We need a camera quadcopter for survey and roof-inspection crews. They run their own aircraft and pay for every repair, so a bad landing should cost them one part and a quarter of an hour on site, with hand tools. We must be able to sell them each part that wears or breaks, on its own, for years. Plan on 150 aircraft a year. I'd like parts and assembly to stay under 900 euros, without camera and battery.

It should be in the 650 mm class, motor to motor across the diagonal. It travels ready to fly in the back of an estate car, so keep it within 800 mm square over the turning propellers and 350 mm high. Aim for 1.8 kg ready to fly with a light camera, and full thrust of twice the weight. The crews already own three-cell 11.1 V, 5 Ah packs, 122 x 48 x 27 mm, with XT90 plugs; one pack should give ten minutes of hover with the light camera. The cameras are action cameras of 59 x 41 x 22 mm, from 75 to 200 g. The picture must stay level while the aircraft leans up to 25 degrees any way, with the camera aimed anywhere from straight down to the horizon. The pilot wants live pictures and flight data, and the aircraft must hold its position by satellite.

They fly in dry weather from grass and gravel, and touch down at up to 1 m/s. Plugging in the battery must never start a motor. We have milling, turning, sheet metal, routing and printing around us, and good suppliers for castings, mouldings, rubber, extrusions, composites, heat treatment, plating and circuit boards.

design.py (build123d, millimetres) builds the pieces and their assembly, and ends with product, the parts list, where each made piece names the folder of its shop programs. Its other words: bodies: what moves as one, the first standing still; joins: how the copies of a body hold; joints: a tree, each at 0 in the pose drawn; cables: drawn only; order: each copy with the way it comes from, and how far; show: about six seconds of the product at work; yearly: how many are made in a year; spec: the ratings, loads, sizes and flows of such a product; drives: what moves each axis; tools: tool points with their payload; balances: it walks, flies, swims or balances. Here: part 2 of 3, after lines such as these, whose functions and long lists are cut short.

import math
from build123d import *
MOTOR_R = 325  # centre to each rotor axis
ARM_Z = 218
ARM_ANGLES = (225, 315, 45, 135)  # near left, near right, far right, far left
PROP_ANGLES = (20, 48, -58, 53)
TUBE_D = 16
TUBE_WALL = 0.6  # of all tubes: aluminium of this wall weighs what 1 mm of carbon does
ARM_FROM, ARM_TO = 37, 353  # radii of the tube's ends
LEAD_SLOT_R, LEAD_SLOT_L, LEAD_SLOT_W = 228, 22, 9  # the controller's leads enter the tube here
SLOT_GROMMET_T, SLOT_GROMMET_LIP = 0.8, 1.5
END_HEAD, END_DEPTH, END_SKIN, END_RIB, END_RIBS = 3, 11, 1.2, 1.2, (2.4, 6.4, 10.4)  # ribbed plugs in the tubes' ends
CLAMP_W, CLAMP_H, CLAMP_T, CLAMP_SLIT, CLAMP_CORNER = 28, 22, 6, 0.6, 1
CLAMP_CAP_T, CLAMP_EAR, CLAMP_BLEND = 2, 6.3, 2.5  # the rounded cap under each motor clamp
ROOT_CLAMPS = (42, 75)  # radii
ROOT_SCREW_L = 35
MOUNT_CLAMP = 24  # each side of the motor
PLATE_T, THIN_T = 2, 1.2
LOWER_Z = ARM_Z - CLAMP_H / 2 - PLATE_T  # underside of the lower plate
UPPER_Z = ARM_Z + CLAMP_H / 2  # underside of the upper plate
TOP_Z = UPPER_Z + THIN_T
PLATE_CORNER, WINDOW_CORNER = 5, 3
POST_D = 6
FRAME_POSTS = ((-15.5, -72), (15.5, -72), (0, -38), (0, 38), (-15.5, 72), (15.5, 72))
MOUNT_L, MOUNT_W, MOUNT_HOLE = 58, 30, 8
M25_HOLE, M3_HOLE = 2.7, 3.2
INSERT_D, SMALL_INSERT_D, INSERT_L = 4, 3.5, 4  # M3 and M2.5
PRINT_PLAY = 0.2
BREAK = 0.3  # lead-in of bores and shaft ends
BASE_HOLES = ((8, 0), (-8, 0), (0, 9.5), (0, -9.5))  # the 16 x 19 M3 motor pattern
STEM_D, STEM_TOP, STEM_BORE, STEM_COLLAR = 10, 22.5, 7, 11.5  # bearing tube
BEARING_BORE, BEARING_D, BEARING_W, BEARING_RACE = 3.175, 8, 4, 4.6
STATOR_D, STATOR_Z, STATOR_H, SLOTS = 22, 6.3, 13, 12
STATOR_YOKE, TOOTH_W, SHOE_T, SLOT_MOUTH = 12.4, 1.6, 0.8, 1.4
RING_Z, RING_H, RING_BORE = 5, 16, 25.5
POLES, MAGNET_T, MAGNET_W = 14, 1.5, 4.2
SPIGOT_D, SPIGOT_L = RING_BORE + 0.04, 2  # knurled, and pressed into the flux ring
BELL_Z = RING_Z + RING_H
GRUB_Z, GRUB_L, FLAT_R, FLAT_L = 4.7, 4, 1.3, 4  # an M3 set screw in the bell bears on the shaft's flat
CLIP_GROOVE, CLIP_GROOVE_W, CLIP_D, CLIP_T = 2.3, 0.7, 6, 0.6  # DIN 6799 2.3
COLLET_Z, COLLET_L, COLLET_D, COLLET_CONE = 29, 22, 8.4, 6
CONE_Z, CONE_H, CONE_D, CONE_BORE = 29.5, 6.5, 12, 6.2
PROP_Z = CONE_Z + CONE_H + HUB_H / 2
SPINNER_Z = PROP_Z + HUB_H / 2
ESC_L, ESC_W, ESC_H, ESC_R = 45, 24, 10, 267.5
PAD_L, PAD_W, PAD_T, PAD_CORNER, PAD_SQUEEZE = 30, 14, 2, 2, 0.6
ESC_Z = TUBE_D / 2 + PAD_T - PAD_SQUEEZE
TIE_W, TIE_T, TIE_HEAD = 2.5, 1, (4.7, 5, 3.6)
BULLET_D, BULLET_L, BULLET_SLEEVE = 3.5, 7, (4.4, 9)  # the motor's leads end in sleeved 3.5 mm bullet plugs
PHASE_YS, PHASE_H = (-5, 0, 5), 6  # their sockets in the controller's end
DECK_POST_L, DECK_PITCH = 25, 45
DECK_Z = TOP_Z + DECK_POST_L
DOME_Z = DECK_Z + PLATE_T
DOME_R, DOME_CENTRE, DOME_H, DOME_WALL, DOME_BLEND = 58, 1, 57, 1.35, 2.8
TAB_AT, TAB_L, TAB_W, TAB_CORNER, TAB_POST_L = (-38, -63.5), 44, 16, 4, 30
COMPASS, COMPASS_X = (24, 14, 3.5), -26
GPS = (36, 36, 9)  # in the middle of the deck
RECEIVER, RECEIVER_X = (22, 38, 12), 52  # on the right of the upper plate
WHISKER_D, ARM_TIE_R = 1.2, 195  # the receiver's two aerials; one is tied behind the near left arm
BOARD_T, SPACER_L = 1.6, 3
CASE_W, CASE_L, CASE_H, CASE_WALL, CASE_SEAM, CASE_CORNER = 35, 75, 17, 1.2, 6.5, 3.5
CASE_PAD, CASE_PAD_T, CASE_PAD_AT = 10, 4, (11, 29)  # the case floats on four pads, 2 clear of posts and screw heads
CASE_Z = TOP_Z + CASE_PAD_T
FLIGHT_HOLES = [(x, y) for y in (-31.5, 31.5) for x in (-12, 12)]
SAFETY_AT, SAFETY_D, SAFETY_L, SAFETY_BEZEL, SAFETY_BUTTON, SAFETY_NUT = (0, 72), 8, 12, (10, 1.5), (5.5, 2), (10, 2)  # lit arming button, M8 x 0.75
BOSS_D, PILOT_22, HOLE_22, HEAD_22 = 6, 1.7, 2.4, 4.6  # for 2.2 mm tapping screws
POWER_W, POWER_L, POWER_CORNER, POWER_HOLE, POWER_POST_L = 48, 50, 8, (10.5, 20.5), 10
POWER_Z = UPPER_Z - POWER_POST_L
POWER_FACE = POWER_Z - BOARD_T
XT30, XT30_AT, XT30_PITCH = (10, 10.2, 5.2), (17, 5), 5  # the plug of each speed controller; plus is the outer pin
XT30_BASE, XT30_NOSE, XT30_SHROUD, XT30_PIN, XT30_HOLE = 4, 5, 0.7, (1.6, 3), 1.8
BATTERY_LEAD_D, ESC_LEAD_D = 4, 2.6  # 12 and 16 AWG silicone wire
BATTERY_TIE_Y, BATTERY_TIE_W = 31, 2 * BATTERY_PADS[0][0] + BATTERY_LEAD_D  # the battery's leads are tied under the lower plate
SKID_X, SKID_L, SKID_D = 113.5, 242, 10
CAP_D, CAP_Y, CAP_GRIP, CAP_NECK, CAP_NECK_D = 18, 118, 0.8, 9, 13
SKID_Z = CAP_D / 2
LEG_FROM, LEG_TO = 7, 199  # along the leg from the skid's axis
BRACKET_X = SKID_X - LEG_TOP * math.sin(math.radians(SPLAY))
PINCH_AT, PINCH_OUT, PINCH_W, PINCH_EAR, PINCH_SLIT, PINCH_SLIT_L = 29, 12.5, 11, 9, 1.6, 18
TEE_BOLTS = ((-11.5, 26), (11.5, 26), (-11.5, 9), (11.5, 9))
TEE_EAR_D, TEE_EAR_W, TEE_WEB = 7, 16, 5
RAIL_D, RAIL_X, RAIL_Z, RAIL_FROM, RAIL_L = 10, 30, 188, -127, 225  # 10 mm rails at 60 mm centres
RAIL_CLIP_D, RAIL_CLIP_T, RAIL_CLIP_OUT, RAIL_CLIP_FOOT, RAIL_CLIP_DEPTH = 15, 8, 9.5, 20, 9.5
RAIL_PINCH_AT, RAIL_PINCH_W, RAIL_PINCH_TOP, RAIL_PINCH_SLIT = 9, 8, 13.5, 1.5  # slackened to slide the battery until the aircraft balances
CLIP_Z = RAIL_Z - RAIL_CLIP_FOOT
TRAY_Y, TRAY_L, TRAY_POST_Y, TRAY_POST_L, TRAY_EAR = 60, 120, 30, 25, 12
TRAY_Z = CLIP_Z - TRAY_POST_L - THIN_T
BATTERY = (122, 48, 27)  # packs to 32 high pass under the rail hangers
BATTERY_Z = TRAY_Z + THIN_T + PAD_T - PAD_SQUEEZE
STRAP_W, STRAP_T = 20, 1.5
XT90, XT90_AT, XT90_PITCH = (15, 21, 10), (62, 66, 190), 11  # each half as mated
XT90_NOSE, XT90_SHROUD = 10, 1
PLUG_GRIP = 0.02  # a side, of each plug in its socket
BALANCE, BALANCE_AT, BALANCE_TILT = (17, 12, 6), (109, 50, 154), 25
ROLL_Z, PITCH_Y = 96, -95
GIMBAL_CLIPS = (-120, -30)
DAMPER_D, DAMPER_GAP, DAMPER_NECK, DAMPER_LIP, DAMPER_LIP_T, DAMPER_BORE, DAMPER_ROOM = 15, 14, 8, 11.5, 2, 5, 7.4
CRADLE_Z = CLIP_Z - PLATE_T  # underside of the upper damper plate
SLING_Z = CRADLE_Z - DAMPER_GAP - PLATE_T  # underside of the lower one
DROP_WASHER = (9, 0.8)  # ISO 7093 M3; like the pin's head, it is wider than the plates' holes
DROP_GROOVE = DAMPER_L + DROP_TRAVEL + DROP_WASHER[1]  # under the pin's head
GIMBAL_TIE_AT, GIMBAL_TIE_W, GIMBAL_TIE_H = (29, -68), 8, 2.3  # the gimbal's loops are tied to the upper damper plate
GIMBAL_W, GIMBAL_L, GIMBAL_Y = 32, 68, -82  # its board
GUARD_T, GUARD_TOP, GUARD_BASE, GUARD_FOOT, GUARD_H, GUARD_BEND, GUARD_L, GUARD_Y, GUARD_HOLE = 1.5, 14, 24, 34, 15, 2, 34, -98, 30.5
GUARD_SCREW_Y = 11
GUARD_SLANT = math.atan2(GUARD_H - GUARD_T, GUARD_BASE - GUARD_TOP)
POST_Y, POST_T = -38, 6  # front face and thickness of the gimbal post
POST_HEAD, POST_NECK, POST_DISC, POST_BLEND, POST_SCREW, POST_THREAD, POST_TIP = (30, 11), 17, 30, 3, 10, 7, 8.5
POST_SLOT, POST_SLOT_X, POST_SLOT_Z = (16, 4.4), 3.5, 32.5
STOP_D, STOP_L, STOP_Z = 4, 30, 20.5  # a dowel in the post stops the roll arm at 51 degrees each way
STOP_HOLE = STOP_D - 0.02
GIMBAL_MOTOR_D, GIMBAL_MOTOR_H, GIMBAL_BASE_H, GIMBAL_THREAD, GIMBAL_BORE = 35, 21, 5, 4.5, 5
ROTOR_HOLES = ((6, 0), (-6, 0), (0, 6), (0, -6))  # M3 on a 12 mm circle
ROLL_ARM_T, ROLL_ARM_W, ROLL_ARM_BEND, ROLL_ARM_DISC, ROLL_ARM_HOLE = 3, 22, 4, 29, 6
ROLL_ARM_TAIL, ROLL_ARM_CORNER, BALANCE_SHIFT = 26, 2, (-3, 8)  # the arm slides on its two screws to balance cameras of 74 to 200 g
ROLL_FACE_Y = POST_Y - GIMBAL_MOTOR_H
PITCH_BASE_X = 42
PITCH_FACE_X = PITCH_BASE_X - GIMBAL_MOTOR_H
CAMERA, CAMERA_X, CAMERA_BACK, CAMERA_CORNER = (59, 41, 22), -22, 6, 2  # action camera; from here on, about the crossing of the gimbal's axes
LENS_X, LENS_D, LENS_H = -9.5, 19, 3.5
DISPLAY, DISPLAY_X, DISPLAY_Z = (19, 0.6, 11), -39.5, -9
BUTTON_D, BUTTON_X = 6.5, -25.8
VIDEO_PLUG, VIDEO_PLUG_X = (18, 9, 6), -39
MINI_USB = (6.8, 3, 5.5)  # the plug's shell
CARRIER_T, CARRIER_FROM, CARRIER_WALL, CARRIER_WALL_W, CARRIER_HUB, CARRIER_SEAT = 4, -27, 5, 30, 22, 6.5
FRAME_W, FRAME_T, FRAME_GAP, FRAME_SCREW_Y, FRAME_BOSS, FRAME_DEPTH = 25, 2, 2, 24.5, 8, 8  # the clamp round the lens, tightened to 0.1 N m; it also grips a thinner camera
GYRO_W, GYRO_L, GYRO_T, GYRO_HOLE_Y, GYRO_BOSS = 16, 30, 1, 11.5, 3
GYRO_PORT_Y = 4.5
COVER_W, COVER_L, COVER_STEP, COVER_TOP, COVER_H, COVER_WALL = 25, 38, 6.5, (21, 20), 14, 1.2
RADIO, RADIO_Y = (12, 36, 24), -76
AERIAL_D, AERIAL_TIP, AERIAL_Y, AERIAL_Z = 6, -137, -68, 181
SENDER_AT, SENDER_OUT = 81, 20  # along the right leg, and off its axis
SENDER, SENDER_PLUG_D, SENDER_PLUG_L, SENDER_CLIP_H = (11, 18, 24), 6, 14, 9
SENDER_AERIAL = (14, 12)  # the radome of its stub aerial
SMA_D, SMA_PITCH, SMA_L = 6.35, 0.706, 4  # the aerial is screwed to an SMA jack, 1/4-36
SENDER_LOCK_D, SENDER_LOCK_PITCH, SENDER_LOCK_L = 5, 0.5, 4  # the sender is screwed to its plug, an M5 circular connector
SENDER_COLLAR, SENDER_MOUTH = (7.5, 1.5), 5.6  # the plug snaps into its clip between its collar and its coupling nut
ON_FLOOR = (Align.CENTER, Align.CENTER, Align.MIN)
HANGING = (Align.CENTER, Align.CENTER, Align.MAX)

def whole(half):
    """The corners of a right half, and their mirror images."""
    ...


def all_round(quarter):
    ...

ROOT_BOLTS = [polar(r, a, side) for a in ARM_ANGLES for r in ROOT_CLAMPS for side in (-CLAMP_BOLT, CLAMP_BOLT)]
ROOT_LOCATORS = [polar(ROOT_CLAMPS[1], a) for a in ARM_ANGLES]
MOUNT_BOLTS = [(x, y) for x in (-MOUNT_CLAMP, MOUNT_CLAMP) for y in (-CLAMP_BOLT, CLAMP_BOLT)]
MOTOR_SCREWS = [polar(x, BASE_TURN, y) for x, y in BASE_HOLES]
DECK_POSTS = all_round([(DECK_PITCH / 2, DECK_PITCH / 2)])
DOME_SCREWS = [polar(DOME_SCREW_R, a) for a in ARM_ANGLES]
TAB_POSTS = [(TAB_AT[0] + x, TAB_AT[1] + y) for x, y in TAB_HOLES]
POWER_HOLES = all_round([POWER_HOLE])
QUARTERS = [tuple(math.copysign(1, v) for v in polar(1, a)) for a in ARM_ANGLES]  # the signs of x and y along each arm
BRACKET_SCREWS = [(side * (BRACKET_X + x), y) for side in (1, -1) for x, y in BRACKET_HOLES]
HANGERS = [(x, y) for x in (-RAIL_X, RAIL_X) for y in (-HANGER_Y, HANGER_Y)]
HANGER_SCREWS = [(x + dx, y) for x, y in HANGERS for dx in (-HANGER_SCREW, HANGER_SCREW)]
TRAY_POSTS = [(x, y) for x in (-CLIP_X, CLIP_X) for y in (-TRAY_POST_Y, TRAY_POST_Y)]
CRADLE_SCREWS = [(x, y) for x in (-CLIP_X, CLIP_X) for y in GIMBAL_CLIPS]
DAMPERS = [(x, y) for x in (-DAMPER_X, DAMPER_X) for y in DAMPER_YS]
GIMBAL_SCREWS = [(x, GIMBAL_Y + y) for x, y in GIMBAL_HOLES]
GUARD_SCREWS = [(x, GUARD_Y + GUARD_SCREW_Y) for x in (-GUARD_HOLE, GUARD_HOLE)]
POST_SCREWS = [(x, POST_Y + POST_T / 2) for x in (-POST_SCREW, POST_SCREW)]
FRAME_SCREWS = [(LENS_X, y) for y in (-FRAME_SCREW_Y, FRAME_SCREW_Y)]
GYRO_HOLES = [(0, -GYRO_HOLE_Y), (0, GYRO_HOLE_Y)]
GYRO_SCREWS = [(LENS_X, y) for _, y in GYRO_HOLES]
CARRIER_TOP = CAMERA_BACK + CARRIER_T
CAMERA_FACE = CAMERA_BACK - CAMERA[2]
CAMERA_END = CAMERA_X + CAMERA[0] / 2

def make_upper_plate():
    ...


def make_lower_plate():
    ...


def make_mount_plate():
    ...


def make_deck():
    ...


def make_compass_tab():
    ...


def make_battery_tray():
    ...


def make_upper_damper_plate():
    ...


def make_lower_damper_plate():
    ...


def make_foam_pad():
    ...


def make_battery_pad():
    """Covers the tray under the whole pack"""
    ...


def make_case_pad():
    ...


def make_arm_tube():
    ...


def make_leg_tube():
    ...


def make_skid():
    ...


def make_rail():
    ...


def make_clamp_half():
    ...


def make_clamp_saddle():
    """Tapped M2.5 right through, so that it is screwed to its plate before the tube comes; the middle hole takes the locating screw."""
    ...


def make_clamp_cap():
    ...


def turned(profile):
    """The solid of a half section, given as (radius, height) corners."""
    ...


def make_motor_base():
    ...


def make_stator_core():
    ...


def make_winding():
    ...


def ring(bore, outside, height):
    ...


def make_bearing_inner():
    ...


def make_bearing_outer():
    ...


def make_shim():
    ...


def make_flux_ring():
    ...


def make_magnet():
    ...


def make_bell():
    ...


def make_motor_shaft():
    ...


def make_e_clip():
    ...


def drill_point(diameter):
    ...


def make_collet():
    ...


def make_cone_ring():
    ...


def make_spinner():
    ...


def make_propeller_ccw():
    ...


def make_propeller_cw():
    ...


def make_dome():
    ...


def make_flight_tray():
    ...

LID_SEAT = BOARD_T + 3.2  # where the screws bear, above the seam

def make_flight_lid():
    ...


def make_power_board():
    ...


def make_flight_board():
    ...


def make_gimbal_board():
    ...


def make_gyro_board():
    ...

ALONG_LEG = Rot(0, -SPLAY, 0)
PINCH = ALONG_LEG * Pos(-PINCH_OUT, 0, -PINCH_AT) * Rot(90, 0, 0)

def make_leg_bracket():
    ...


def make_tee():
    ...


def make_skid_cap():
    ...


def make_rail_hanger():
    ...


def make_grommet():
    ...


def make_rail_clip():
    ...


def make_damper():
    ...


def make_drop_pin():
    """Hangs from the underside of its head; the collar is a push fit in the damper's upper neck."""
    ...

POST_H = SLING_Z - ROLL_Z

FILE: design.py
def make_gimbal_post():
    with BuildPart() as post:
        with BuildSketch() as outline:
            Circle(POST_DISC / 2)
            Rectangle(POST_NECK, POST_H, align=(Align.CENTER, Align.MIN))
            with Locations((0, POST_H)):
                Rectangle(*POST_HEAD, align=(Align.CENTER, Align.MAX))
            fillet(outline.vertices().filter_by(lambda v: 1 < v.Y < POST_H - 1), POST_BLEND)
            with Locations((-POST_SLOT_X, POST_SLOT_Z), (POST_SLOT_X, POST_SLOT_Z)):
                SlotOverall(*POST_SLOT, rotation=90, mode=Mode.SUBTRACT)
        extrude(amount=POST_T)
        Hole(MOUNT_HOLE / 2)
        with Locations(*BASE_HOLES):
            Hole(M3_HOLE / 2)
        with Locations((0, STOP_Z)):
            Hole(STOP_HOLE / 2)
        with Locations(Plane.XZ.offset(-POST_H)), Locations((-POST_SCREW, POST_T / 2), (POST_SCREW, POST_T / 2)):
            add(turned([(0, 0), (1.5, 0), (1.5, POST_THREAD), (1.25, POST_THREAD), (1.25, POST_TIP), (0, POST_TIP + drill_point(2.5))]), mode=Mode.SUBTRACT)  # M3
    return post.part


def make_gimbal_stator():
    with BuildPart() as stator:
        Cylinder(GIMBAL_MOTOR_D / 2, GIMBAL_BASE_H, align=ON_FLOOR)
        chamfer(stator.edges().group_by(Axis.Z)[0], 1)
        Cylinder(GIMBAL_BORE + 1, GIMBAL_MOTOR_H - GIMBAL_THREAD - 1, align=ON_FLOOR)
        with BuildSketch(Plane.XY.offset(GIMBAL_BASE_H + 1.5)):
            Circle(GIMBAL_MOTOR_D / 2 - 3.5)
            with PolarLocations(GIMBAL_MOTOR_D / 2 - 5, SLOTS):
                Rectangle(8, SLOT_MOUTH, mode=Mode.SUBTRACT)
        extrude(amount=8)
        Hole(GIMBAL_BORE / 2 + 1.05)
        with Locations(*BASE_HOLES):
            Cylinder(3 / 2, GIMBAL_THREAD, align=ON_FLOOR, mode=Mode.SUBTRACT)
    return stator.part


def make_gimbal_rotor():
    rim, roof, bore = GIMBAL_MOTOR_D / 2, GIMBAL_MOTOR_H - GIMBAL_THREAD - 0.5, GIMBAL_BORE / 2
    with BuildPart() as rotor:
        add(turned([(bore, 0.5), (bore + 1, 0.5), (bore + 1, roof), (rim - 3.2, roof), (rim - 3.2, GIMBAL_BASE_H + 0.5), (rim, GIMBAL_BASE_H + 0.5),
                    (rim, GIMBAL_MOTOR_H - 1), (rim - 1, GIMBAL_MOTOR_H), (bore, GIMBAL_MOTOR_H)]))
        with Locations((0, 0, GIMBAL_MOTOR_H)), Locations(*ROTOR_HOLES):
            Cylinder(3 / 2, GIMBAL_THREAD, align=HANGING, mode=Mode.SUBTRACT)
    return rotor.part


ROLL_ARM_REACH = ROLL_FACE_Y - PITCH_Y  # from its back face to the pitch axis


def roll_arm_foot(length):
    """The strip that lies on the roll motor, from its tail to that far beyond the axis, with the balancing slot."""
    with BuildSketch(mode=Mode.PRIVATE) as foot:
        with Locations((-ROLL_ARM_TAIL, 0)):
            Rectangle(ROLL_ARM_TAIL + length, ROLL_ARM_W, align=(Align.MIN, Align.CENTER))
        fillet(foot.vertices().group_by(Axis.X)[0], ROLL_ARM_CORNER)
        with Locations((-sum(BALANCE_SHIFT) / 2, 0)):
            SlotCenterToCenter(2 * ROTOR_HOLES[0][0] + BALANCE_SHIFT[1] - BALANCE_SHIFT[0], M3_HOLE, mode=Mode.SUBTRACT)
    return foot.sketch


def make_roll_arm():
    """Lies with its back face on z = 0 and the roll axis along z."""
    heel = PITCH_BASE_X / 2
    with BuildPart() as arm:
        with BuildSketch(Plane.XZ) as section:
            Polygon((heel, 0), (PITCH_BASE_X + ROLL_ARM_T, 0), (PITCH_BASE_X + ROLL_ARM_T, ROLL_ARM_REACH), (PITCH_BASE_X, ROLL_ARM_REACH),
                    (PITCH_BASE_X, ROLL_ARM_T), (heel, ROLL_ARM_T), align=None)
            fillet(section.vertices().sort_by_distance((PITCH_BASE_X, ROLL_ARM_T, 0))[0], ROLL_ARM_BEND)
            fillet(section.vertices().sort_by_distance((PITCH_BASE_X + ROLL_ARM_T, 0, 0))[0], ROLL_ARM_BEND + ROLL_ARM_T)
        extrude(amount=ROLL_ARM_W / 2, both=True)
        extrude(roll_arm_foot(heel), amount=ROLL_ARM_T)
        with Locations(Plane.YZ.offset(PITCH_BASE_X)), Locations((0, ROLL_ARM_REACH)):
            Cylinder(ROLL_ARM_DISC / 2, ROLL_ARM_T, align=ON_FLOOR)
            Cylinder(ROLL_ARM_HOLE / 2, ROLL_ARM_T, align=ON_FLOOR, mode=Mode.SUBTRACT)
            with Locations(*BASE_HOLES):
                Cylinder(M3_HOLE / 2, ROLL_ARM_T, align=ON_FLOOR, mode=Mode.SUBTRACT)
    return arm.part


def make_camera_carrier():
    with BuildPart() as carrier:
        with BuildSketch(Plane.XY.offset(CAMERA_BACK)):
            with Locations((LENS_X, 0)):
                SlotCenterToCenter(2 * FRAME_SCREW_Y, FRAME_BOSS, rotation=90)
                Rectangle(FRAME_W, CAMERA[1])
            make_hull()  # the lugs for the clamp's screws widen to their roots
            with Locations(((CARRIER_FROM + CAMERA_END + CARRIER_WALL) / 2, 0)):
                RectangleRounded(CAMERA_END + CARRIER_WALL - CARRIER_FROM, CAMERA[1], WINDOW_CORNER)
        extrude(amount=CARRIER_T)
        with BuildSketch(Plane.YZ.offset(CAMERA_END)) as wall:
            Polygon(*whole([(CARRIER_WALL_W / 2 - 3, CAMERA_FACE), (CARRIER_WALL_W / 2, CARRIER_TOP)]), align=None)
            fillet(wall.vertices().group_by(Axis.Y)[0], WINDOW_CORNER)
        extrude(amount=CARRIER_WALL)
        with BuildSketch(Plane.YZ.offset(CAMERA_END)):
            Circle(CARRIER_HUB / 2)
        extrude(amount=PITCH_FACE_X - CAMERA_END)
        with Locations(Plane.YZ.offset(CAMERA_END)), Locations(*ROTOR_HOLES[:2]):
            Cylinder(M3_HOLE / 2 + 0.1, PITCH_FACE_X, align=ON_FLOOR, mode=Mode.SUBTRACT)
            Cylinder(M3_HOLE, PITCH_FACE_X - CAMERA_END - CARRIER_SEAT, align=ON_FLOOR, mode=Mode.SUBTRACT)
        with Locations((0, 0, CARRIER_TOP)):
            with Locations(*GYRO_SCREWS):
                Cylinder(BOSS_D / 2, GYRO_BOSS, align=ON_FLOOR)
                Hole(PILOT_22 / 2)
            with Locations(*FRAME_SCREWS):
                Hole((M25_HOLE + PRINT_PLAY) / 2)
    return carrier.part


def make_camera_clamp():
    inside, top = CAMERA[1] / 2 + PRINT_PLAY, CAMERA_BACK - FRAME_GAP
    with BuildPart() as clamp:
        with BuildSketch(Plane.YZ.offset(LENS_X)) as section:
            Polygon(*whole([(inside + FRAME_T, CAMERA_FACE - FRAME_T), (inside + FRAME_T, top)]), align=None)
            fillet(section.vertices().group_by(Axis.Y)[0], FRAME_T + 1)
        extrude(amount=FRAME_W / 2, both=True)
        with BuildSketch(Plane.XY.offset(top)), Locations((LENS_X, 0)):
            SlotCenterToCenter(2 * FRAME_SCREW_Y, FRAME_BOSS, rotation=90)
        extrude(amount=-FRAME_DEPTH - FRAME_T)
        with Locations((LENS_X, 0, CAMERA_FACE)):
            Box(2 * FRAME_W, 2 * inside, 2 * CAMERA[2], align=ON_FLOOR, mode=Mode.SUBTRACT)
            Hole(LENS_D / 2 + PRINT_PLAY)
        with Locations((0, 0, top)), Locations(*FRAME_SCREWS):
            Cylinder(SMALL_INSERT_D / 2, FRAME_DEPTH, align=HANGING, mode=Mode.SUBTRACT)
    return clamp.part


def make_gyro_cover():
    board = GYRO_BOSS + GYRO_T
    with BuildPart() as cover:
        with BuildSketch(Plane.XY.offset(0.2)):
            RectangleRounded(COVER_W, COVER_L, WINDOW_CORNER)
        extrude(amount=COVER_STEP + COVER_WALL - 0.2)
        chamfer(cover.edges().group_by(Axis.Z)[-1], 0.8)
        with BuildSketch(Plane.XY.offset(COVER_STEP)):
            RectangleRounded(COVER_TOP[0], COVER_TOP[1] - 2, 5)
        extrude(amount=COVER_H - COVER_STEP)
        fillet(cover.edges().group_by(Axis.Z)[-1], 3.5)
        with BuildSketch():
            RectangleRounded(COVER_W - 2 * COVER_WALL, COVER_L - 2 * COVER_WALL, WINDOW_CORNER - COVER_WALL)
        extrude(amount=COVER_STEP, mode=Mode.SUBTRACT)
        with BuildSketch():
            RectangleRounded(COVER_TOP[0] - 2 * COVER_WALL, COVER_TOP[1] - 2 - 2 * COVER_WALL, 4)
        extrude(amount=COVER_H - 2.2, mode=Mode.SUBTRACT)
        with Locations((0, 0, board)), Locations(*GYRO_HOLES):
            Cylinder(BOSS_D / 2 - 0.5, COVER_STEP - board + 0.5, align=ON_FLOOR)
            Hole(HOLE_22 / 2)
        with Locations((COVER_W / 2, GYRO_PORT_Y, 0)):
            Box(2 * (COVER_W - GYRO_W), 7, COVER_STEP + COVER_WALL, align=ON_FLOOR, mode=Mode.SUBTRACT)  # for the lead's plug
    return cover.part


def make_board_guard():
    shift = GUARD_T * math.tan(GUARD_SLANT / 2)
    top = [(GUARD_FOOT, GUARD_T), (GUARD_BASE, GUARD_T), (GUARD_TOP, GUARD_H)]
    under = [(GUARD_FOOT, 0), (GUARD_BASE - shift, 0), (GUARD_TOP - shift, GUARD_H - GUARD_T)]
    with BuildPart() as guard:
        with BuildSketch(Plane.XZ) as section:
            Polygon(*whole(top), *reversed(whole(under)), align=None)
            for corners, radius in (((top[1], under[2]), GUARD_BEND), ((top[2], under[1]), GUARD_BEND + GUARD_T)):
                fillet([section.vertices().sort_by_distance((x, y, 0))[0] for x, y in whole(corners)], radius)
        extrude(amount=GUARD_L / 2, both=True)
        with Locations((-GUARD_HOLE, GUARD_SCREW_Y), (GUARD_HOLE, GUARD_SCREW_Y)):
            Hole(M25_HOLE / 2)
    return guard.part


SENDER_TIE_X = TUBE_D / 2 + 2.5  # the bar of the clip that its tie goes round


def make_sender_clip():
    with BuildPart() as clip:
        with BuildSketch():
            with Locations((SENDER_OUT / 2 + 1, 0)):
                SlotCenterToCenter(SENDER_OUT - 2, SENDER_PLUG_D + 3.5)
            Circle(TUBE_D / 2, mode=Mode.SUBTRACT)
            with Locations((SENDER_OUT, 0)):
                Circle(SENDER_PLUG_D / 2, mode=Mode.SUBTRACT)
                mouth = [(SENDER_MOUTH / 2, 0), (SENDER_MOUTH / 2, 2), (SENDER_MOUTH / 2 + 1.7, 5)]  # with a 30 degree lead-in
                Polygon(*whole(mouth), align=None, rotation=-90, mode=Mode.SUBTRACT)
        extrude(amount=SENDER_CLIP_H / 2, both=True)
        with BuildSketch():
            Rectangle(2 * (SENDER_TIE_X + TIE_T + 0.8), TUBE_D)
            with Locations((SENDER_TIE_X - 3, 0)):
                Circle(3, mode=Mode.SUBTRACT)
            add(sender_bundle(), mode=Mode.SUBTRACT)
        extrude(amount=TIE_W / 2 + 0.4, both=True, mode=Mode.SUBTRACT)
    return clip.part


# Bought units

def block(size, corner, edge=0):
    """A case on z = 0, with upright corners and, if edge is given, all other edges rounded."""
    with BuildPart() as case:
        with BuildSketch():
            RectangleRounded(*size[:2], corner)
        extrude(amount=size[2])
        if edge:
            fillet(case.edges().filter_by(Axis.Z, reverse=True), edge)
    return case.part


def make_speed_controller():
    with BuildPart() as controller:
        add(block((ESC_L, ESC_W, ESC_H), 4, 3))
        with Locations(Plane.YZ.offset(ESC_L / 2)), Locations(*[(y, PHASE_H) for y in PHASE_YS]):
            Cylinder(BULLET_D / 2, BULLET_L + 0.5, align=HANGING, mode=Mode.SUBTRACT)
    return controller.part


def make_phase_plug():
    pin, sleeve, length = BULLET_D / 2 + PLUG_GRIP, BULLET_SLEEVE[0] / 2, BULLET_SLEEVE[1]
    return turned([(0, -BULLET_L), (pin - 0.6, -BULLET_L), (pin, 1 - BULLET_L), (pin, 0), (sleeve, 0), (sleeve, length - 2), (sleeve - 0.8, length), (0, length)])


def make_battery():
    return block(BATTERY, 4, 2.5)


def make_gps():
    with BuildPart() as gps:
        add(block((*GPS[:2], GPS[2] - 4), 2))
        add(block((25, 25, GPS[2]), 2))  # patch aerial
    return gps.part


def xt_section(size, inset):
    """Of an XT plug that mates along x."""
    with BuildSketch(Plane.YZ, mode=Mode.PRIVATE) as section:
        Rectangle(size[1] - 2 * inset, size[2] - 2 * inset)
        chamfer(section.vertices().group_by(Axis.X)[-1], 0.3 * size[2] - inset / 2)  # the key, on the minus side
    return section.sketch


def xt_live_half(size, length, nose, shroud):
    with BuildPart() as half:
        extrude(xt_section(size, 0), amount=length)
        extrude(xt_section(size, shroud - PLUG_GRIP), amount=-nose)
    return half.part


def xt_shrouded_half(size, nose, shroud):
    with BuildPart() as half:
        extrude(xt_section(size, 0), amount=-size[0])
        extrude(xt_section(size, shroud), amount=-nose, mode=Mode.SUBTRACT)
    return half.part


def make_battery_plug():
    return xt_live_half(XT90, XT90[0], XT90_NOSE, XT90_SHROUD)


def make_battery_socket():
    return xt_shrouded_half(XT90, XT90_NOSE, XT90_SHROUD)


def make_supply_socket():
    with BuildPart() as socket:
        add(xt_live_half(XT30, XT30_BASE, XT30_NOSE, XT30_SHROUD))
        with Locations(Plane.YZ.offset(XT30_BASE)), Locations((-XT30_PITCH / 2, 0), (XT30_PITCH / 2, 0)):
            Cylinder(XT30_PIN[0] / 2, XT30_PIN[1], align=ON_FLOOR)
    return socket.part


def make_supply_plug():
    return xt_shrouded_half(XT30, XT30_NOSE, XT30_SHROUD)


def make_safety_switch():
    bush, (bezel, rim) = SAFETY_D / 2, SAFETY_BEZEL
    return turned([(0, -SAFETY_L), (bush - 0.5, -SAFETY_L), (bush - 0.5, -SAFETY_D), (bush, -SAFETY_D), (bush, 0), (bezel / 2, 0), (bezel / 2, rim - 0.5),
                   (bezel / 2 - 0.5, rim), (0, rim)])


def make_safety_button():
    rim, height = SAFETY_BUTTON[0] / 2, SAFETY_BUTTON[1]
    return turned([(0, 0), (rim, 0), (rim, height - BREAK), (rim - BREAK, height), (0, height)])


def make_safety_nut():
    with BuildPart() as nut:
        with BuildSketch():
            RegularPolygon(SAFETY_NUT[0] / 2, 6, major_radius=False)
        extrude(amount=SAFETY_NUT[1])
        Hole(SAFETY_D / 2)
    return nut.part


BUTTON_PLACE = Pos(BUTTON_X, -CAMERA[1] / 2, DISPLAY_Z) * Location(Plane.XZ)


def make_shutter_button():
    rim = BUTTON_D / 2
    return turned([(0, -2), (rim + 1, -2), (rim + 1, -1), (rim, -1), (rim, 0.7), (rim - 0.3, 1), (0, 1)])


def make_camera():
    with BuildPart() as camera:
        with Locations((CAMERA_X, 0, CAMERA_FACE)):
            add(block(CAMERA, CAMERA_CORNER, 1))
        with Locations((LENS_X, 0, CAMERA_FACE)):
            Cylinder(LENS_D / 2, LENS_H, align=HANGING)
        with Locations((LENS_X, 0, CAMERA_FACE - LENS_H)):
            Cone(LENS_D / 2 - 1.5, LENS_D / 2 - 3, 1, align=ON_FLOOR, mode=Mode.SUBTRACT)
        with Locations((VIDEO_PLUG_X, 0, CAMERA_BACK)):
            Box(*MINI_USB, align=HANGING, mode=Mode.SUBTRACT)
        with Locations(BUTTON_PLACE):
            add(make_shutter_button(), mode=Mode.SUBTRACT)
    return camera.part


def make_video_plug():
    with BuildPart() as plug:
        add(block(VIDEO_PLUG, 1.5, 0.8))
        Box(MINI_USB[0] + 2 * PLUG_GRIP, MINI_USB[1] + 2 * PLUG_GRIP, MINI_USB[2], align=HANGING)
    return plug.part


def make_radio():
    """About the rail that it is tied to."""
    x = -RAIL_D / 2 - RADIO[0] / 2
    with BuildPart() as radio:
        with Locations((x, 0, -RADIO[2] / 2)):
            add(block(RADIO, 2, 1))
        length = x - (AERIAL_TIP + RAIL_X)
        with Locations(Plane((x, AERIAL_Y - RADIO_Y, AERIAL_Z - RAIL_Z), z_dir=(-1, 0, 0))):
            add(turned([(0, 0), (4, 0), (4, 18), (AERIAL_D / 2, 22), (AERIAL_D / 2, length - 1), (AERIAL_D / 2 - 1, length), (0, length)]))
    return radio.part


def make_video_sender():
    with BuildPart() as sender:
        add(block(SENDER, 4, 2))
        Cylinder(SMA_D / 2, SMA_L, align=HANGING)
        with Locations((0, 0, SENDER[2])):
            Hole(SENDER_LOCK_D / 2, SENDER_LOCK_L + 0.5)
    return sender.part


def make_sender_plug():
    with BuildPart() as plug:
        Cylinder(SENDER_PLUG_D / 2, SENDER_PLUG_L, align=HANGING)
        Cylinder(SENDER_LOCK_D / 2, SENDER_PLUG_L + SENDER_LOCK_L, align=HANGING)
        Cylinder(SENDER_COLLAR[0] / 2, SENDER_COLLAR[1], align=ON_FLOOR)
        with Locations((0, 0, -SENDER_PLUG_L)):
            Cylinder(SENDER_COLLAR[0] / 2, SENDER_PLUG_L - SENDER_CLIP_H - PRINT_PLAY, align=ON_FLOOR)
    return plug.part


def make_sender_aerial():
    with BuildPart() as radome:
        Cylinder(SENDER_AERIAL[0] / 2, SENDER_AERIAL[1], align=HANGING)
        fillet(radome.edges().filter_by(GeomType.CIRCLE), SENDER_AERIAL[1] / 4)
        Hole(SMA_D / 2, SMA_L + 0.5)
    return radome.part


def tube_plug(diameter, bored=False):
    sleeve = diameter / 2 - TUBE_WALL - END_RIB
    with BuildPart() as plug:
        Cylinder(diameter / 2, END_HEAD, align=ON_FLOOR)
        Cylinder(sleeve, END_DEPTH, align=HANGING)
        with Locations(*[(0, 0, -depth) for depth in END_RIBS]):
            Cylinder(diameter / 2 - TUBE_WALL + 0.045, 0.9, align=ON_FLOOR)  # ribs that grip the bore, drawn as they bend over in it
        with Locations((0, 0, END_HEAD if bored else 0)):
            Cylinder(sleeve - END_SKIN, END_DEPTH + END_HEAD, align=HANGING, mode=Mode.SUBTRACT)
        fillet(plug.edges().group_by(Axis.Z)[-1], 0.4 * END_HEAD)
    return plug.part


def make_slot_grommet():
    arm = make_arm_tube()
    with BuildPart() as grommet:
        with BuildSketch(Plane.YZ.offset(LEAD_SLOT_R)):
            Circle(TUBE_D / 2 + SLOT_GROMMET_T)
            Circle(TUBE_D / 2 - TUBE_WALL - SLOT_GROMMET_T, mode=Mode.SUBTRACT)
        extrude(amount=LEAD_SLOT_L, both=True)
        with BuildSketch(), Locations((LEAD_SLOT_R, 0)):
            SlotOverall(LEAD_SLOT_L + 2 * SLOT_GROMMET_LIP, LEAD_SLOT_W + 2 * SLOT_GROMMET_LIP)
            SlotOverall(LEAD_SLOT_L - 2 * SLOT_GROMMET_T, LEAD_SLOT_W - 2 * SLOT_GROMMET_T, mode=Mode.SUBTRACT)
        extrude(amount=TUBE_D, mode=Mode.INTERSECT)
        add(arm, mode=Mode.SUBTRACT)
    return grommet.part


def bundle(diameter, centre, size, corner):
    """What a tie is drawn round: a tube at the origin and a case beside it."""
    with BuildSketch(mode=Mode.PRIVATE) as outline:
        Circle(diameter / 2)
        with Locations(centre):
            RectangleRounded(*size, corner)
        make_hull()
    return outline.sketch


def sender_bundle():
    return bundle(TUBE_D, (SENDER_TIE_X - 2.5, 0), (5, SENDER_PLUG_D + 3.5), 2)


def band(inside, width, thickness, head=None):
    """A strap round that outline, with the head of a cable tie at the place given."""
    with BuildPart() as strap:
        with BuildSketch():
            add(inside)
            offset(amount=thickness)
            add(inside, mode=Mode.SUBTRACT)
        extrude(amount=width / 2, both=True)
        if head:
            with Locations(head):
                Box(TIE_HEAD[2], TIE_HEAD[1], TIE_HEAD[0], align=(Align.MIN, Align.CENTER, Align.CENTER))
    return strap.part


def make_esc_tie():
    return band(bundle(TUBE_D, (0, ESC_Z + ESC_H / 2), (ESC_W, ESC_H), 3), TIE_W, TIE_T, Rot(0, 0, -17) * Pos(TUBE_D / 2 + 0.1, 5))


def make_arm_tie():
    inside = bundle(TUBE_D, (-(TUBE_D + WHISKER_D) / 2, 0), (WHISKER_D, WHISKER_D), WHISKER_D / 3)
    return band(inside, TIE_W, TIE_T, Rot(0, 0, 90) * Pos(TUBE_D / 2 + 0.1, 0))


def make_radio_tie():
    return band(bundle(RAIL_D, (-RAIL_D / 2 - RADIO[0] / 2, 0), (RADIO[0], RADIO[2]), 1), TIE_W, TIE_T, Pos(RAIL_D / 2 + 0.1, 0))


def make_sender_tie():
    return band(sender_bundle(), TIE_W, TIE_T, Rot(0, 0, 90) * Pos(TUBE_D / 2 + 0.1, 0))


def lead_tie(width, height, plate):
    """Through two holes of a plate, and over the leads that lie on its face y = 0."""
    with BuildSketch() as inside:
        with Locations((0, -plate)):
            Rectangle(width, plate + height, align=(Align.CENTER, Align.MIN))
        fillet(inside.vertices().group_by(Axis.Y)[-1], height / 2)
    return band(inside.sketch, TIE_W, TIE_T, Pos(width / 2 + 0.1, TIE_HEAD[1] / 2 + 0.2))


STRAP_H = BATTERY_Z + BATTERY[2] - TRAY_Z


def make_battery_strap():
    with BuildSketch() as inside:
        Rectangle(BATTERY[1], STRAP_H)
        fillet(inside.vertices().group_by(Axis.Y)[-1], 2.5)
    return band(inside.sketch, STRAP_W, STRAP_T)


# Fasteners

def hex_socket(key, top, depth):
    with BuildPart(mode=Mode.PRIVATE) as socket:
        with BuildSketch(Plane.XY.offset(top)):
            RegularPolygon(key / 2, 6, major_radius=False)
        extrude(amount=-depth)
    return socket.part


def shank(d, length):
    return [(0, -length), (0.38 * d, -length), (d / 2, 0.12 * d - length), (d / 2, 0)]


def cap_screw(d, length):
    head, key = {2.5: (4.5, 2), 3: (5.5, 2.5)}[d]
    with BuildPart() as screw:
        add(turned([*shank(d, length), (head / 2, 0), (head / 2, 0.9 * d), (0.455 * head, d), (0, d)]))
        add(hex_socket(key, d, 0.55 * d), mode=Mode.SUBTRACT)
    return screw.part


def button_screw(d, length):
    head, height, key = {2.5: (4.7, 1.4, 1.5), 3: (5.7, 1.65, 2)}[d]
    with BuildPart() as screw:
        add(turned([*shank(d, length), (head / 2, 0), (head / 2, 0.15 * height), (0.455 * head, 0.4 * height), (0.25 * head, height), (0, height)]))
        add(hex_socket(key, height, 0.6 * height), mode=Mode.SUBTRACT)
    return screw.part


def tapping_screw(d, length):
    head, height = 1.9 * d, 0.83 * d
    with BuildPart() as screw:
        add(turned([(0, -length), (0.1 * d, -length), (d / 2, 0.8 * d - length), (d / 2, 0), (head / 2, 0), (head / 2, 0.58 * height), (head / 3, height), (0, height)]))
        with Locations((0, 0, height)), PolarLocations(0, 2, angular_range=180):
            Box(d, d / 5, height, mode=Mode.SUBTRACT)
    return screw.part


def set_screw(d, length):
    with BuildPart() as screw:
        add(turned([*shank(d, length), (0, 0)]))
        add(hex_socket(d / 2, 0, d / 2), mode=Mode.SUBTRACT)
    return screw.part


def dowel(d, length):
    r, lead = d / 2, 0.1 * d
    return turned([(0, 0), (r - lead, 0), (r, lead), (r, length - lead), (r - lead, length), (0, length)])


def insert(d, outside):
    with BuildPart() as bush:
        Cylinder(outside / 2, INSERT_L, align=HANGING)
        Hole(d / 2)
    return bush.part


def lock_nut(d):
    flats, body, height = {2.5: (5, 2, 2.75), 3: (5.5, 2.4, 4)}[d]
    with BuildPart() as nut:
        with BuildSketch():
            RegularPolygon(flats / 2, 6, major_radius=False)
        extrude(amount=body)
        Cylinder(0.46 * flats, height, align=ON_FLOOR)
        Hole(d / 2)
    return nut.part


# Places

FLIP = Rot(180, 0, 0)
ACROSS_X = Location(Plane.YZ)  # a piece's z along +x, its y up
ACROSS_Y = Location(Plane.XZ)  # a piece's z along -y, its y up
HALF_TURN = Rot(0, 0, 180)


def at(places, z, turn=Location()):
    return [Pos(x, y, z) * turn for x, y in places]


ARMS = [Rot(0, 0, a) * Pos(0, 0, ARM_Z) for a in ARM_ANGLES]
MOUNTS = [arm * Pos(MOTOR_R, 0) for arm in ARMS]
STACK = CLAMP_H / 2 + PLATE_T  # from an arm's axis to the outer face of a plate
MOTORS = [mount * Pos(0, 0, STACK) for mount in MOUNTS]
ROTORS = [motor * Rot(0, 0, turn - a) for motor, turn, a in zip(MOTORS, PROP_ANGLES, ARM_ANGLES)]
BELOW, ABOVE = ACROSS_X * HALF_TURN, ACROSS_X  # the halves of a clamp
BLUE_CLAMPS, RED_CLAMPS = ([mount * Pos(x, 0) for mount in MOUNTS[k::2] for x in (-MOUNT_CLAMP, MOUNT_CLAMP)] for k in (0, 1))
BEARINGS = (Pos(0, 0, 0), Pos(0, 0, STEM_TOP - BEARING_W))
SIDES = (Location(), HALF_TURN)  # right, left
LEGS = [side * Pos(SKID_X, 0, SKID_Z) * ALONG_LEG for side in SIDES]
BRACKETS = [side * Pos(BRACKET_X, 0, LOWER_Z) for side in SIDES]
CLIP_YS = (*GIMBAL_CLIPS, TRAY_Y - TRAY_POST_Y, TRAY_Y + TRAY_POST_Y)
CLIPS = [Pos(x, y, RAIL_Z) * side * ACROSS_Y for x, side in ((-RAIL_X, HALF_TURN), (RAIL_X, Location())) for y in CLIP_YS]
RAIL_PINCHES = [clip * Pos(0, RAIL_PINCH_AT) * ACROSS_X for clip in CLIPS]
RAILS = at([(-RAIL_X, RAIL_FROM + RAIL_L), (RAIL_X, RAIL_FROM + RAIL_L)], RAIL_Z, ACROSS_Y)
TRAY = Pos(0, TRAY_Y, 0)
ROLL_MOTOR = Pos(0, POST_Y, ROLL_Z) * ACROSS_Y
HEAD = Pos(0, PITCH_Y, ROLL_Z)
PITCH_MOTOR = HEAD * Pos(PITCH_BASE_X, 0) * HALF_TURN * ACROSS_X * Rot(0, 0, 90)
SENDER_PLACE = LEGS[0] * Pos(0, 0, SENDER_AT)
SENDER_FOOT = SENDER_PLACE * Pos(SENDER_OUT, 0, SENDER_CLIP_H / 2 - SENDER_PLUG_L - SENDER[2])
SUPPLIES = [Location(Plane((sx * XT30_AT[0], sy * XT30_AT[1], POWER_FACE - XT30_BASE), x_dir=(0, 0, 1), z_dir=(0, -sx, 0))) for sx, sy in QUARTERS]
DROP_PINS = at(DAMPERS, CLIP_Z + DAMPER_LIP_T)
E_CLIPS = {"motor": [rotor * Pos(0, 0, -(CLIP_GROOVE_W + CLIP_T) / 2) for rotor in ROTORS],
           "drop pin": [pin * Pos(0, 0, -DROP_GROOVE - (CLIP_GROOVE_W + CLIP_T) / 2) for pin in DROP_PINS]}
TAB_Z = TOP_Z + TAB_POST_L
RECEIVER_Z = TOP_Z + PAD_T + RECEIVER[2] / 2
FLIGHT_Z = CASE_Z + CASE_SEAM
GYRO_Z = CARRIER_TOP + GYRO_BOSS

# Where each group of screws bears. Those in a tapped hole, post or insert are set with threadlocker; all nuts are self-locking.
BUTTON_M3X6 = {
    "motor": [motor * place for motor in MOTORS for place in at(MOTOR_SCREWS, -PLATE_T, FLIP)],
    "roll arm": [ROLL_MOTOR * place for place in at(ROTOR_HOLES[:2], GIMBAL_MOTOR_H + ROLL_ARM_T)],
    "pitch motor": [PITCH_MOTOR * place for place in at(BASE_HOLES, -ROLL_ARM_T, FLIP)],
    "board post": at(POWER_HOLES, TOP_Z), "power board": at(POWER_HOLES, POWER_FACE, FLIP)}
BUTTON_M3X8 = {
    "bracket": at(BRACKET_SCREWS, LOWER_Z + PLATE_T),
    "post foot": at(FRAME_POSTS, LOWER_Z, FLIP), "post head": at(FRAME_POSTS, TOP_Z),
    "deck foot": at([*DECK_POSTS, *TAB_POSTS], UPPER_Z, FLIP), "deck head": at(DECK_POSTS, DOME_Z), "dome": at(DOME_SCREWS, DOME_Z + DOME_WALL),
    "tab": at(TAB_POSTS, TAB_Z + PLATE_T), "gimbal post": at(POST_SCREWS, SLING_Z + PLATE_T), "gimbal": at(CRADLE_SCREWS, CRADLE_Z, FLIP)}
BUTTON_M3X10 = {
    "roll motor": [ROLL_MOTOR * place for place in at(BASE_HOLES, -POST_T, FLIP)],
    "carrier": [PITCH_MOTOR * place for place in at(ROTOR_HOLES[2:], GIMBAL_MOTOR_H + CARRIER_SEAT)]}
BUTTON_M25X6 = {
    "mount": [mount * place for mount in MOUNTS for place in at(MOUNT_BOLTS, STACK)],
    "mount locator": [mount * Pos(MOUNT_CLAMP, 0, STACK) for mount in MOUNTS], "root locator": at(ROOT_LOCATORS, LOWER_Z, FLIP)}
BUTTON_M25X10 = {"guard": at(GUARD_SCREWS, CLIP_Z + GUARD_T), "camera": [HEAD * place for place in at(FRAME_SCREWS, CARRIER_TOP)]}
BUTTON_M25X12 = {
    "mount": [mount * place for mount in MOUNTS for place in at(MOUNT_BOLTS, -CLAMP_EAR, FLIP)], "clip": [pinch * Pos(0, 0, RAIL_PINCH_W / 2) for pinch in RAIL_PINCHES],
    "gimbal board": at(GIMBAL_SCREWS, CLIP_Z + SPACER_L + BOARD_T)}
NUT_M25 = {
    "root": at(ROOT_BOLTS, TOP_Z), "clip": [pinch * Pos(0, 0, -RAIL_PINCH_W / 2) * FLIP for pinch in RAIL_PINCHES],
    "tee": [leg * ACROSS_X * place for leg in LEGS for place in at(TEE_BOLTS, -TEE_EAR_W / 2, FLIP)],
    "guard": at(GUARD_SCREWS, CRADLE_Z, FLIP), "gimbal board": at(GIMBAL_SCREWS, CRADLE_Z, FLIP)}
NUT_M3 = {"leg": [bracket * PINCH * Pos(0, 0, -PINCH_W / 2) * FLIP for bracket in BRACKETS], "dome": at(DOME_SCREWS, DECK_Z, FLIP)}
TAPPING_22 = {"case": at(FLIGHT_HOLES, FLIGHT_Z + LID_SEAT), "gyro": [HEAD * place for place in at(GYRO_SCREWS, CARRIER_TOP + COVER_STEP + COVER_WALL)]}
INSERTS = {"bracket": at(BRACKET_SCREWS, LOWER_Z), "clip": [clip * Pos(RAIL_CLIP_OUT, -RAIL_CLIP_FOOT) * Rot(90, 0, 0) for clip in CLIPS]}
PADS = {
    "esc": [arm * Pos(ESC_R, 0, ESC_Z - PAD_T) for arm in ARMS],
    "gps": at([(0, 0)], DOME_Z), "receiver": at([(RECEIVER_X, 0)], TOP_Z, Rot(0, 0, 90))}


def copies(piece, places):
    """The piece at each place of a list, or of several named lists."""
    return [place * piece for place in (sum(places.values(), []) if isinstance(places, dict) else places)]


if __name__ == "__main__":
    saddle, cap = make_clamp_saddle(), make_clamp_cap()
    assembly = Compound(children=[
        Pos(0, 0, LOWER_Z) * make_lower_plate(),  # Lower plate-1
        Pos(0, 0, UPPER_Z) * make_upper_plate(),  # Upper plate-1
        *copies(ring(3, POST_D, CLAMP_H), at(FRAME_POSTS, LOWER_Z + PLATE_T)),  # Frame post
        *copies(make_arm_tube(), ARMS),  # Arm tube
        *copies(tube_plug(TUBE_D), [arm * Pos(ARM_TO, 0) * ACROSS_X for arm in ARMS]),  # Arm plug
        *copies(tube_plug(TUBE_D, bored=True), [arm * Pos(ARM_FROM, 0) * HALF_TURN * ACROSS_X for arm in ARMS]),  # Arm bush
        *copies(make_slot_grommet(), ARMS),  # Slot grommet
        *copies(saddle, [arm * Pos(r, 0) * BELOW for arm in ARMS for r in ROOT_CLAMPS]),  # Root saddle
        *copies(make_clamp_half(), [arm * Pos(r, 0) * ABOVE for arm in ARMS for r in ROOT_CLAMPS]),  # Root clamp
        *copies(saddle, [place * ABOVE for place in BLUE_CLAMPS]),  # Blue clamp
        *copies(saddle, [place * ABOVE for place in RED_CLAMPS]),  # Red clamp
        *copies(cap, [place * BELOW for place in BLUE_CLAMPS]),  # Blue cap
        *copies(cap, [place * BELOW for place in RED_CLAMPS]),  # Red cap
        *copies(make_mount_plate(), [mount * Pos(0, 0, CLAMP_H / 2) for mount in MOUNTS]),  # Mount plate
        *copies(make_motor_base(), MOTORS),  # Motor base
        *copies(make_stator_core(), [motor * Pos(0, 0, STATOR_Z) for motor in MOTORS]),  # Stator core
        *copies(make_winding(), [motor * Pos(0, 0, STATOR_Z) for motor in MOTORS]),  # Winding
        *copies(make_bearing_outer(), [motor * place for motor in MOTORS for place in BEARINGS]),  # Bearing outer ring
        *copies(make_bearing_inner(), [rotor * place for rotor in ROTORS for place in BEARINGS]),  # Bearing inner ring
        *copies(make_motor_shaft(), ROTORS),  # Motor shaft
        *copies(make_e_clip(), E_CLIPS),  # E-clip
        *copies(make_shim(), [rotor * Pos(0, 0, STEM_TOP) for rotor in ROTORS]),  # Shim
        *copies(make_bell(), [rotor * Pos(0, 0, BELL_Z) for rotor in ROTORS]),  # Bell
        *copies(set_screw(3, GRUB_L), [rotor * Pos(-FLAT_R - GRUB_L, 0, BELL_Z + GRUB_Z) * HALF_TURN * ACROSS_X for rotor in ROTORS]),  # Set screw
        *copies(make_flux_ring(), [rotor * Pos(0, 0, RING_Z) for rotor in ROTORS]),  # Flux ring
        *copies(make_magnet(), [rotor * Rot(0, 0, 360 * k / POLES) * Pos(0, 0, BELL_Z - SPIGOT_L - STATOR_H) for rotor in ROTORS for k in range(POLES)]),  # Magnet
        *copies(make_collet(), [rotor * Pos(0, 0, COLLET_Z) for rotor in ROTORS[0::2]]),  # Collet CCW
        *copies(make_collet(), [rotor * Pos(0, 0, COLLET_Z) for rotor in ROTORS[1::2]]),  # Collet CW
        *copies(make_cone_ring(), [rotor * Pos(0, 0, CONE_Z) for rotor in ROTORS]),  # Cone ring
        *copies(make_propeller_ccw(), [rotor * Pos(0, 0, PROP_Z) for rotor in ROTORS[0::2]]),  # Propeller CCW
        *copies(make_propeller_cw(), [rotor * Pos(0, 0, PROP_Z) for rotor in ROTORS[1::2]]),  # Propeller CW
        *copies(make_spinner(), [rotor * Pos(0, 0, SPINNER_Z) for rotor in ROTORS[0::2]]),  # Spinner CCW
        *copies(make_spinner(), [rotor * Pos(0, 0, SPINNER_Z) for rotor in ROTORS[1::2]]),  # Spinner CW
        *copies(make_speed_controller(), [arm * Pos(ESC_R, 0, ESC_Z) for arm in ARMS]),  # Speed controller
        *copies(make_phase_plug(), [arm * Pos(ESC_R + ESC_L / 2, y, ESC_Z + PHASE_H) * ACROSS_X for arm in ARMS for y in PHASE_YS]),  # Phase plug
        *copies(make_esc_tie(), [arm * Pos(ESC_R, 0) * ACROSS_X for arm in ARMS]),  # Controller tie
        *copies(make_foam_pad(), PADS),  # Foam pad
        Pos(0, 0, POWER_FACE) * make_power_board(),  # Power board-1
        *copies(make_supply_socket(), SUPPLIES),  # Supply socket
        *copies(make_supply_plug(), SUPPLIES),  # Supply plug
        *copies(ring(3, POST_D, POWER_POST_L), at(POWER_HOLES, POWER_Z)),  # Board post
        Pos(0, BATTERY_TIE_Y, LOWER_Z) * FLIP * ACROSS_Y * lead_tie(BATTERY_TIE_W, BATTERY_LEAD_D, PLATE_T),  # Battery lead tie-1
        *copies(make_case_pad(), at(all_round([CASE_PAD_AT]), TOP_Z)),  # Case pad
        Pos(0, 0, CASE_Z) * make_flight_tray(),  # Flight tray-1
        Pos(0, 0, FLIGHT_Z) * make_flight_board(),  # Flight board-1
        Pos(0, 0, FLIGHT_Z) * make_flight_lid(),  # Flight lid-1
        Pos(*SAFETY_AT, TOP_Z) * make_safety_switch(),  # Safety switch-1
        Pos(*SAFETY_AT, TOP_Z + SAFETY_BEZEL[1]) * make_safety_button(),  # Safety button-1
        Pos(*SAFETY_AT, UPPER_Z) * FLIP * make_safety_nut(),  # Safety nut-1
        *copies(ring(3, POST_D, DECK_POST_L), at(DECK_POSTS, TOP_Z)),  # Deck post
        Pos(0, 0, DECK_Z) * make_deck(),  # Deck-1
        Pos(0, 0, DOME_Z + PAD_T) * make_gps(),  # Satellite receiver-1
        Pos(RECEIVER_X, 0, TOP_Z + PAD_T) * block(RECEIVER, 2, 1),  # Control receiver-1
        ARMS[0] * Pos(ARM_TIE_R, 0) * ACROSS_X * make_arm_tie(),  # Arm tie-1
        Pos(0, 0, DOME_Z) * make_dome(),  # Dome-1
        *copies(ring(3, POST_D, TAB_POST_L), at(TAB_POSTS, TOP_Z)),  # Compass post
        Pos(*TAB_AT, TAB_Z) * make_compass_tab(),  # Compass tab-1
        Pos(*TAB_AT, TAB_Z) * Pos(COMPASS_X, 0, PLATE_T) * block(COMPASS, 2, 1),  # Compass-1
        *copies(make_leg_bracket(), BRACKETS),  # Leg bracket
        *copies(make_leg_tube(), [leg * Pos(0, 0, LEG_FROM) for leg in LEGS]),  # Leg tube
        *copies(make_tee(), LEGS),  # Tee
        *copies(make_skid(), [leg * Pos(0, SKID_L / 2) * ACROSS_Y for leg in LEGS]),  # Skid
        *copies(make_skid_cap(), [leg * side * Pos(0, -CAP_Y) * ACROSS_Y for leg in LEGS for side in SIDES]),  # Skid cap
        *copies(make_rail(), RAILS),  # Rail
        *copies(tube_plug(RAIL_D), [rail * end for rail in RAILS for end in (Pos(0, 0, RAIL_L), FLIP)]),  # Rail plug
        *copies(make_rail_hanger(), at(HANGERS, RAIL_Z, ACROSS_Y)),  # Rail hanger
        *copies(make_grommet(), at(HANGERS, RAIL_Z, ACROSS_Y)),  # Grommet
        *copies(make_rail_clip(), CLIPS),  # Rail clip
        *copies(ring(M3_HOLE, POST_D, TRAY_POST_L), [TRAY * place for place in at(TRAY_POSTS, TRAY_Z + THIN_T)]),  # Tray post
        TRAY * Pos(0, 0, TRAY_Z) * make_battery_tray(),  # Battery tray-1
        TRAY * Pos(0, 0, TRAY_Z + THIN_T) * make_battery_pad(),  # Battery pad-1
        TRAY * Pos(0, 0, BATTERY_Z) * make_battery(),  # Battery-1
        TRAY * Pos(0, 0, TRAY_Z + STRAP_H / 2) * ACROSS_X * make_battery_strap(),  # Battery strap-1
        Pos(*XT90_AT) * make_battery_plug(),  # Battery plug-1
        Pos(*XT90_AT) * make_battery_socket(),  # Battery socket-1
        Pos(*BALANCE_AT) * Rot(0, BALANCE_TILT, 0) * Pos(0, 0, -BALANCE[2] / 2) * block(BALANCE, 0.5),  # Balance plug-1
        Pos(0, 0, CRADLE_Z) * make_upper_damper_plate(),  # Upper damper plate-1
        Pos(0, 0, SLING_Z) * make_lower_damper_plate(),  # Lower damper plate-1
        *copies(make_damper(), at(DAMPERS, CRADLE_Z - DAMPER_GAP / 2)),  # Damper
        *copies(make_drop_pin(), DROP_PINS),  # Drop pin
        *copies(ring(M3_HOLE, *DROP_WASHER), [pin * Pos(0, 0, -DROP_GROOVE - (CLIP_GROOVE_W - CLIP_T) / 2) for pin in DROP_PINS]),  # Drop washer
        Pos(0, GIMBAL_Y, CLIP_Z + SPACER_L) * make_gimbal_board(),  # Gimbal board-1
        *copies(ring(M25_HOLE, 5, SPACER_L), at(GIMBAL_SCREWS, CLIP_Z)),  # Spacer M2.5
        Pos(*GIMBAL_TIE_AT, CLIP_Z) * ACROSS_X * lead_tie(GIMBAL_TIE_W, GIMBAL_TIE_H, PLATE_T),  # Gimbal lead tie-1
        Pos(0, GUARD_Y, CLIP_Z) * make_board_guard(),  # Board guard-1
        ROLL_MOTOR * Pos(0, 0, -POST_T) * make_gimbal_post(),  # Gimbal post-1
        ROLL_MOTOR * Pos(0, STOP_Z, -POST_T) * dowel(STOP_D, STOP_L),  # Roll stop-1
        *copies(make_gimbal_stator(), [ROLL_MOTOR, PITCH_MOTOR]),  # Gimbal stator
        *copies(make_gimbal_rotor(), [ROLL_MOTOR, PITCH_MOTOR]),  # Gimbal rotor
        ROLL_MOTOR * Pos(0, 0, GIMBAL_MOTOR_H) * make_roll_arm(),  # Roll arm-1
        HEAD * make_camera_carrier(),  # Camera carrier-1
        HEAD * make_camera_clamp(),  # Camera clamp-1
        HEAD * make_camera(),  # Camera-1
        HEAD * Pos(DISPLAY_X, -(CAMERA[1] + DISPLAY[1]) / 2, DISPLAY_Z) * Box(*DISPLAY),  # Camera display-1
        HEAD * BUTTON_PLACE * make_shutter_button(),  # Shutter button-1
        HEAD * Pos(VIDEO_PLUG_X, 0, CAMERA_BACK) * make_video_plug(),  # Video plug-1
        HEAD * Pos(LENS_X, 0, GYRO_Z) * make_gyro_board(),  # Gyro board-1
        HEAD * Pos(LENS_X, 0, CARRIER_TOP) * make_gyro_cover(),  # Gyro cover-1
        Pos(-RAIL_X, RADIO_Y, RAIL_Z) * make_radio(),  # Telemetry radio-1
        Pos(-RAIL_X, RADIO_Y - 6, RAIL_Z) * ACROSS_Y * make_radio_tie(),  # Radio tie-1
        SENDER_PLACE * make_sender_clip(),  # Sender clip-1
        SENDER_PLACE * make_sender_tie(),  # Sender tie-1
        SENDER_PLACE * Pos(SENDER_OUT, 0, SENDER_CLIP_H / 2) * make_sender_plug(),  # Sender plug-1
        SENDER_FOOT * make_video_sender(),  # Video sender-1
        SENDER_FOOT * make_sender_aerial(),  # Sender aerial-1
        *copies(button_screw(3, 6), BUTTON_M3X6),  # Screw M3x6
        *copies(button_screw(3, 8), BUTTON_M3X8),  # Screw M3x8
        *copies(button_screw(3, 10), BUTTON_M3X10),  # Screw M3x10
        *copies(cap_screw(3, 16), [bracket * PINCH * Pos(0, 0, PINCH_W / 2) for bracket in BRACKETS]),  # Screw M3x16
        *copies(cap_screw(3, 35), [TRAY * place for place in at(TRAY_POSTS, TRAY_Z, FLIP)]),  # Screw M3x35
        *copies(button_screw(2.5, 6), BUTTON_M25X6),  # Screw M2.5x6
        *copies(button_screw(2.5, 10), BUTTON_M25X10),  # Screw M2.5x10
        *copies(button_screw(2.5, 12), BUTTON_M25X12),  # Screw M2.5x12
        *copies(cap_screw(2.5, 20), [leg * ACROSS_X * place for leg in LEGS for place in at(TEE_BOLTS, TEE_EAR_W / 2)]),  # Screw M2.5x20
        *copies(cap_screw(2.5, ROOT_SCREW_L), at(ROOT_BOLTS, LOWER_Z, FLIP)),  # Screw M2.5x35
        *copies(tapping_screw(2.2, 9.5), TAPPING_22),  # Tapping screw 2.2
        *copies(tapping_screw(2.9, 9.5), at(HANGER_SCREWS, LOWER_Z + PLATE_T)),  # Tapping screw 2.9
        *copies(lock_nut(2.5), NUT_M25),  # Nut M2.5
        *copies(lock_nut(3), NUT_M3),  # Nut M3
        *copies(insert(3, INSERT_D), INSERTS),  # Insert
        *copies(insert(2.5, SMALL_INSERT_D), [HEAD * place for place in at(FRAME_SCREWS, CAMERA_BACK - FRAME_GAP)]),  # Small insert
    ])


# Names of copies

def run(piece, first, count=1):
    return [f"{piece}-{first + k}" for k in range(count)]


def among(piece, groups, key, arm=None):
    """The copies at one of the named lists of places; with arm, only that arm's quarter of them."""
    keys = list(groups)
    names = run(piece, 1 + sum(len(groups[k]) for k in keys[:keys.index(key)]), len(groups[key]))
    return names if arm is None else names[arm * len(names) // 4:(arm + 1) * len(names) // 4]


def coloured(piece, k):
    return run(f"{('Blue', 'Red')[k % 2]} {piece}", 2 * (k // 2) + 1, 2)


def handed(piece, k):
    return f"{piece} {('CCW', 'CW')[k % 2]}-{k // 2 + 1}"


def rotor_body(k):
    single = ("Motor shaft", "E-clip", "Shim", "Bell", "Set screw", "Flux ring", "Cone ring")
    return [*(f"{piece}-{k + 1}" for piece in single), *(handed(piece, k) for piece in ("Collet", "Propeller", "Spinner")),
            *run("Bearing inner ring", 2 * k + 1, 2), *run("Magnet", POLES * k + 1, POLES)]


def way(place, x, y, z):
    """A direction of that place, in the aircraft's frame."""
    return list((place * Pos(x, y, z)).position - place.position)
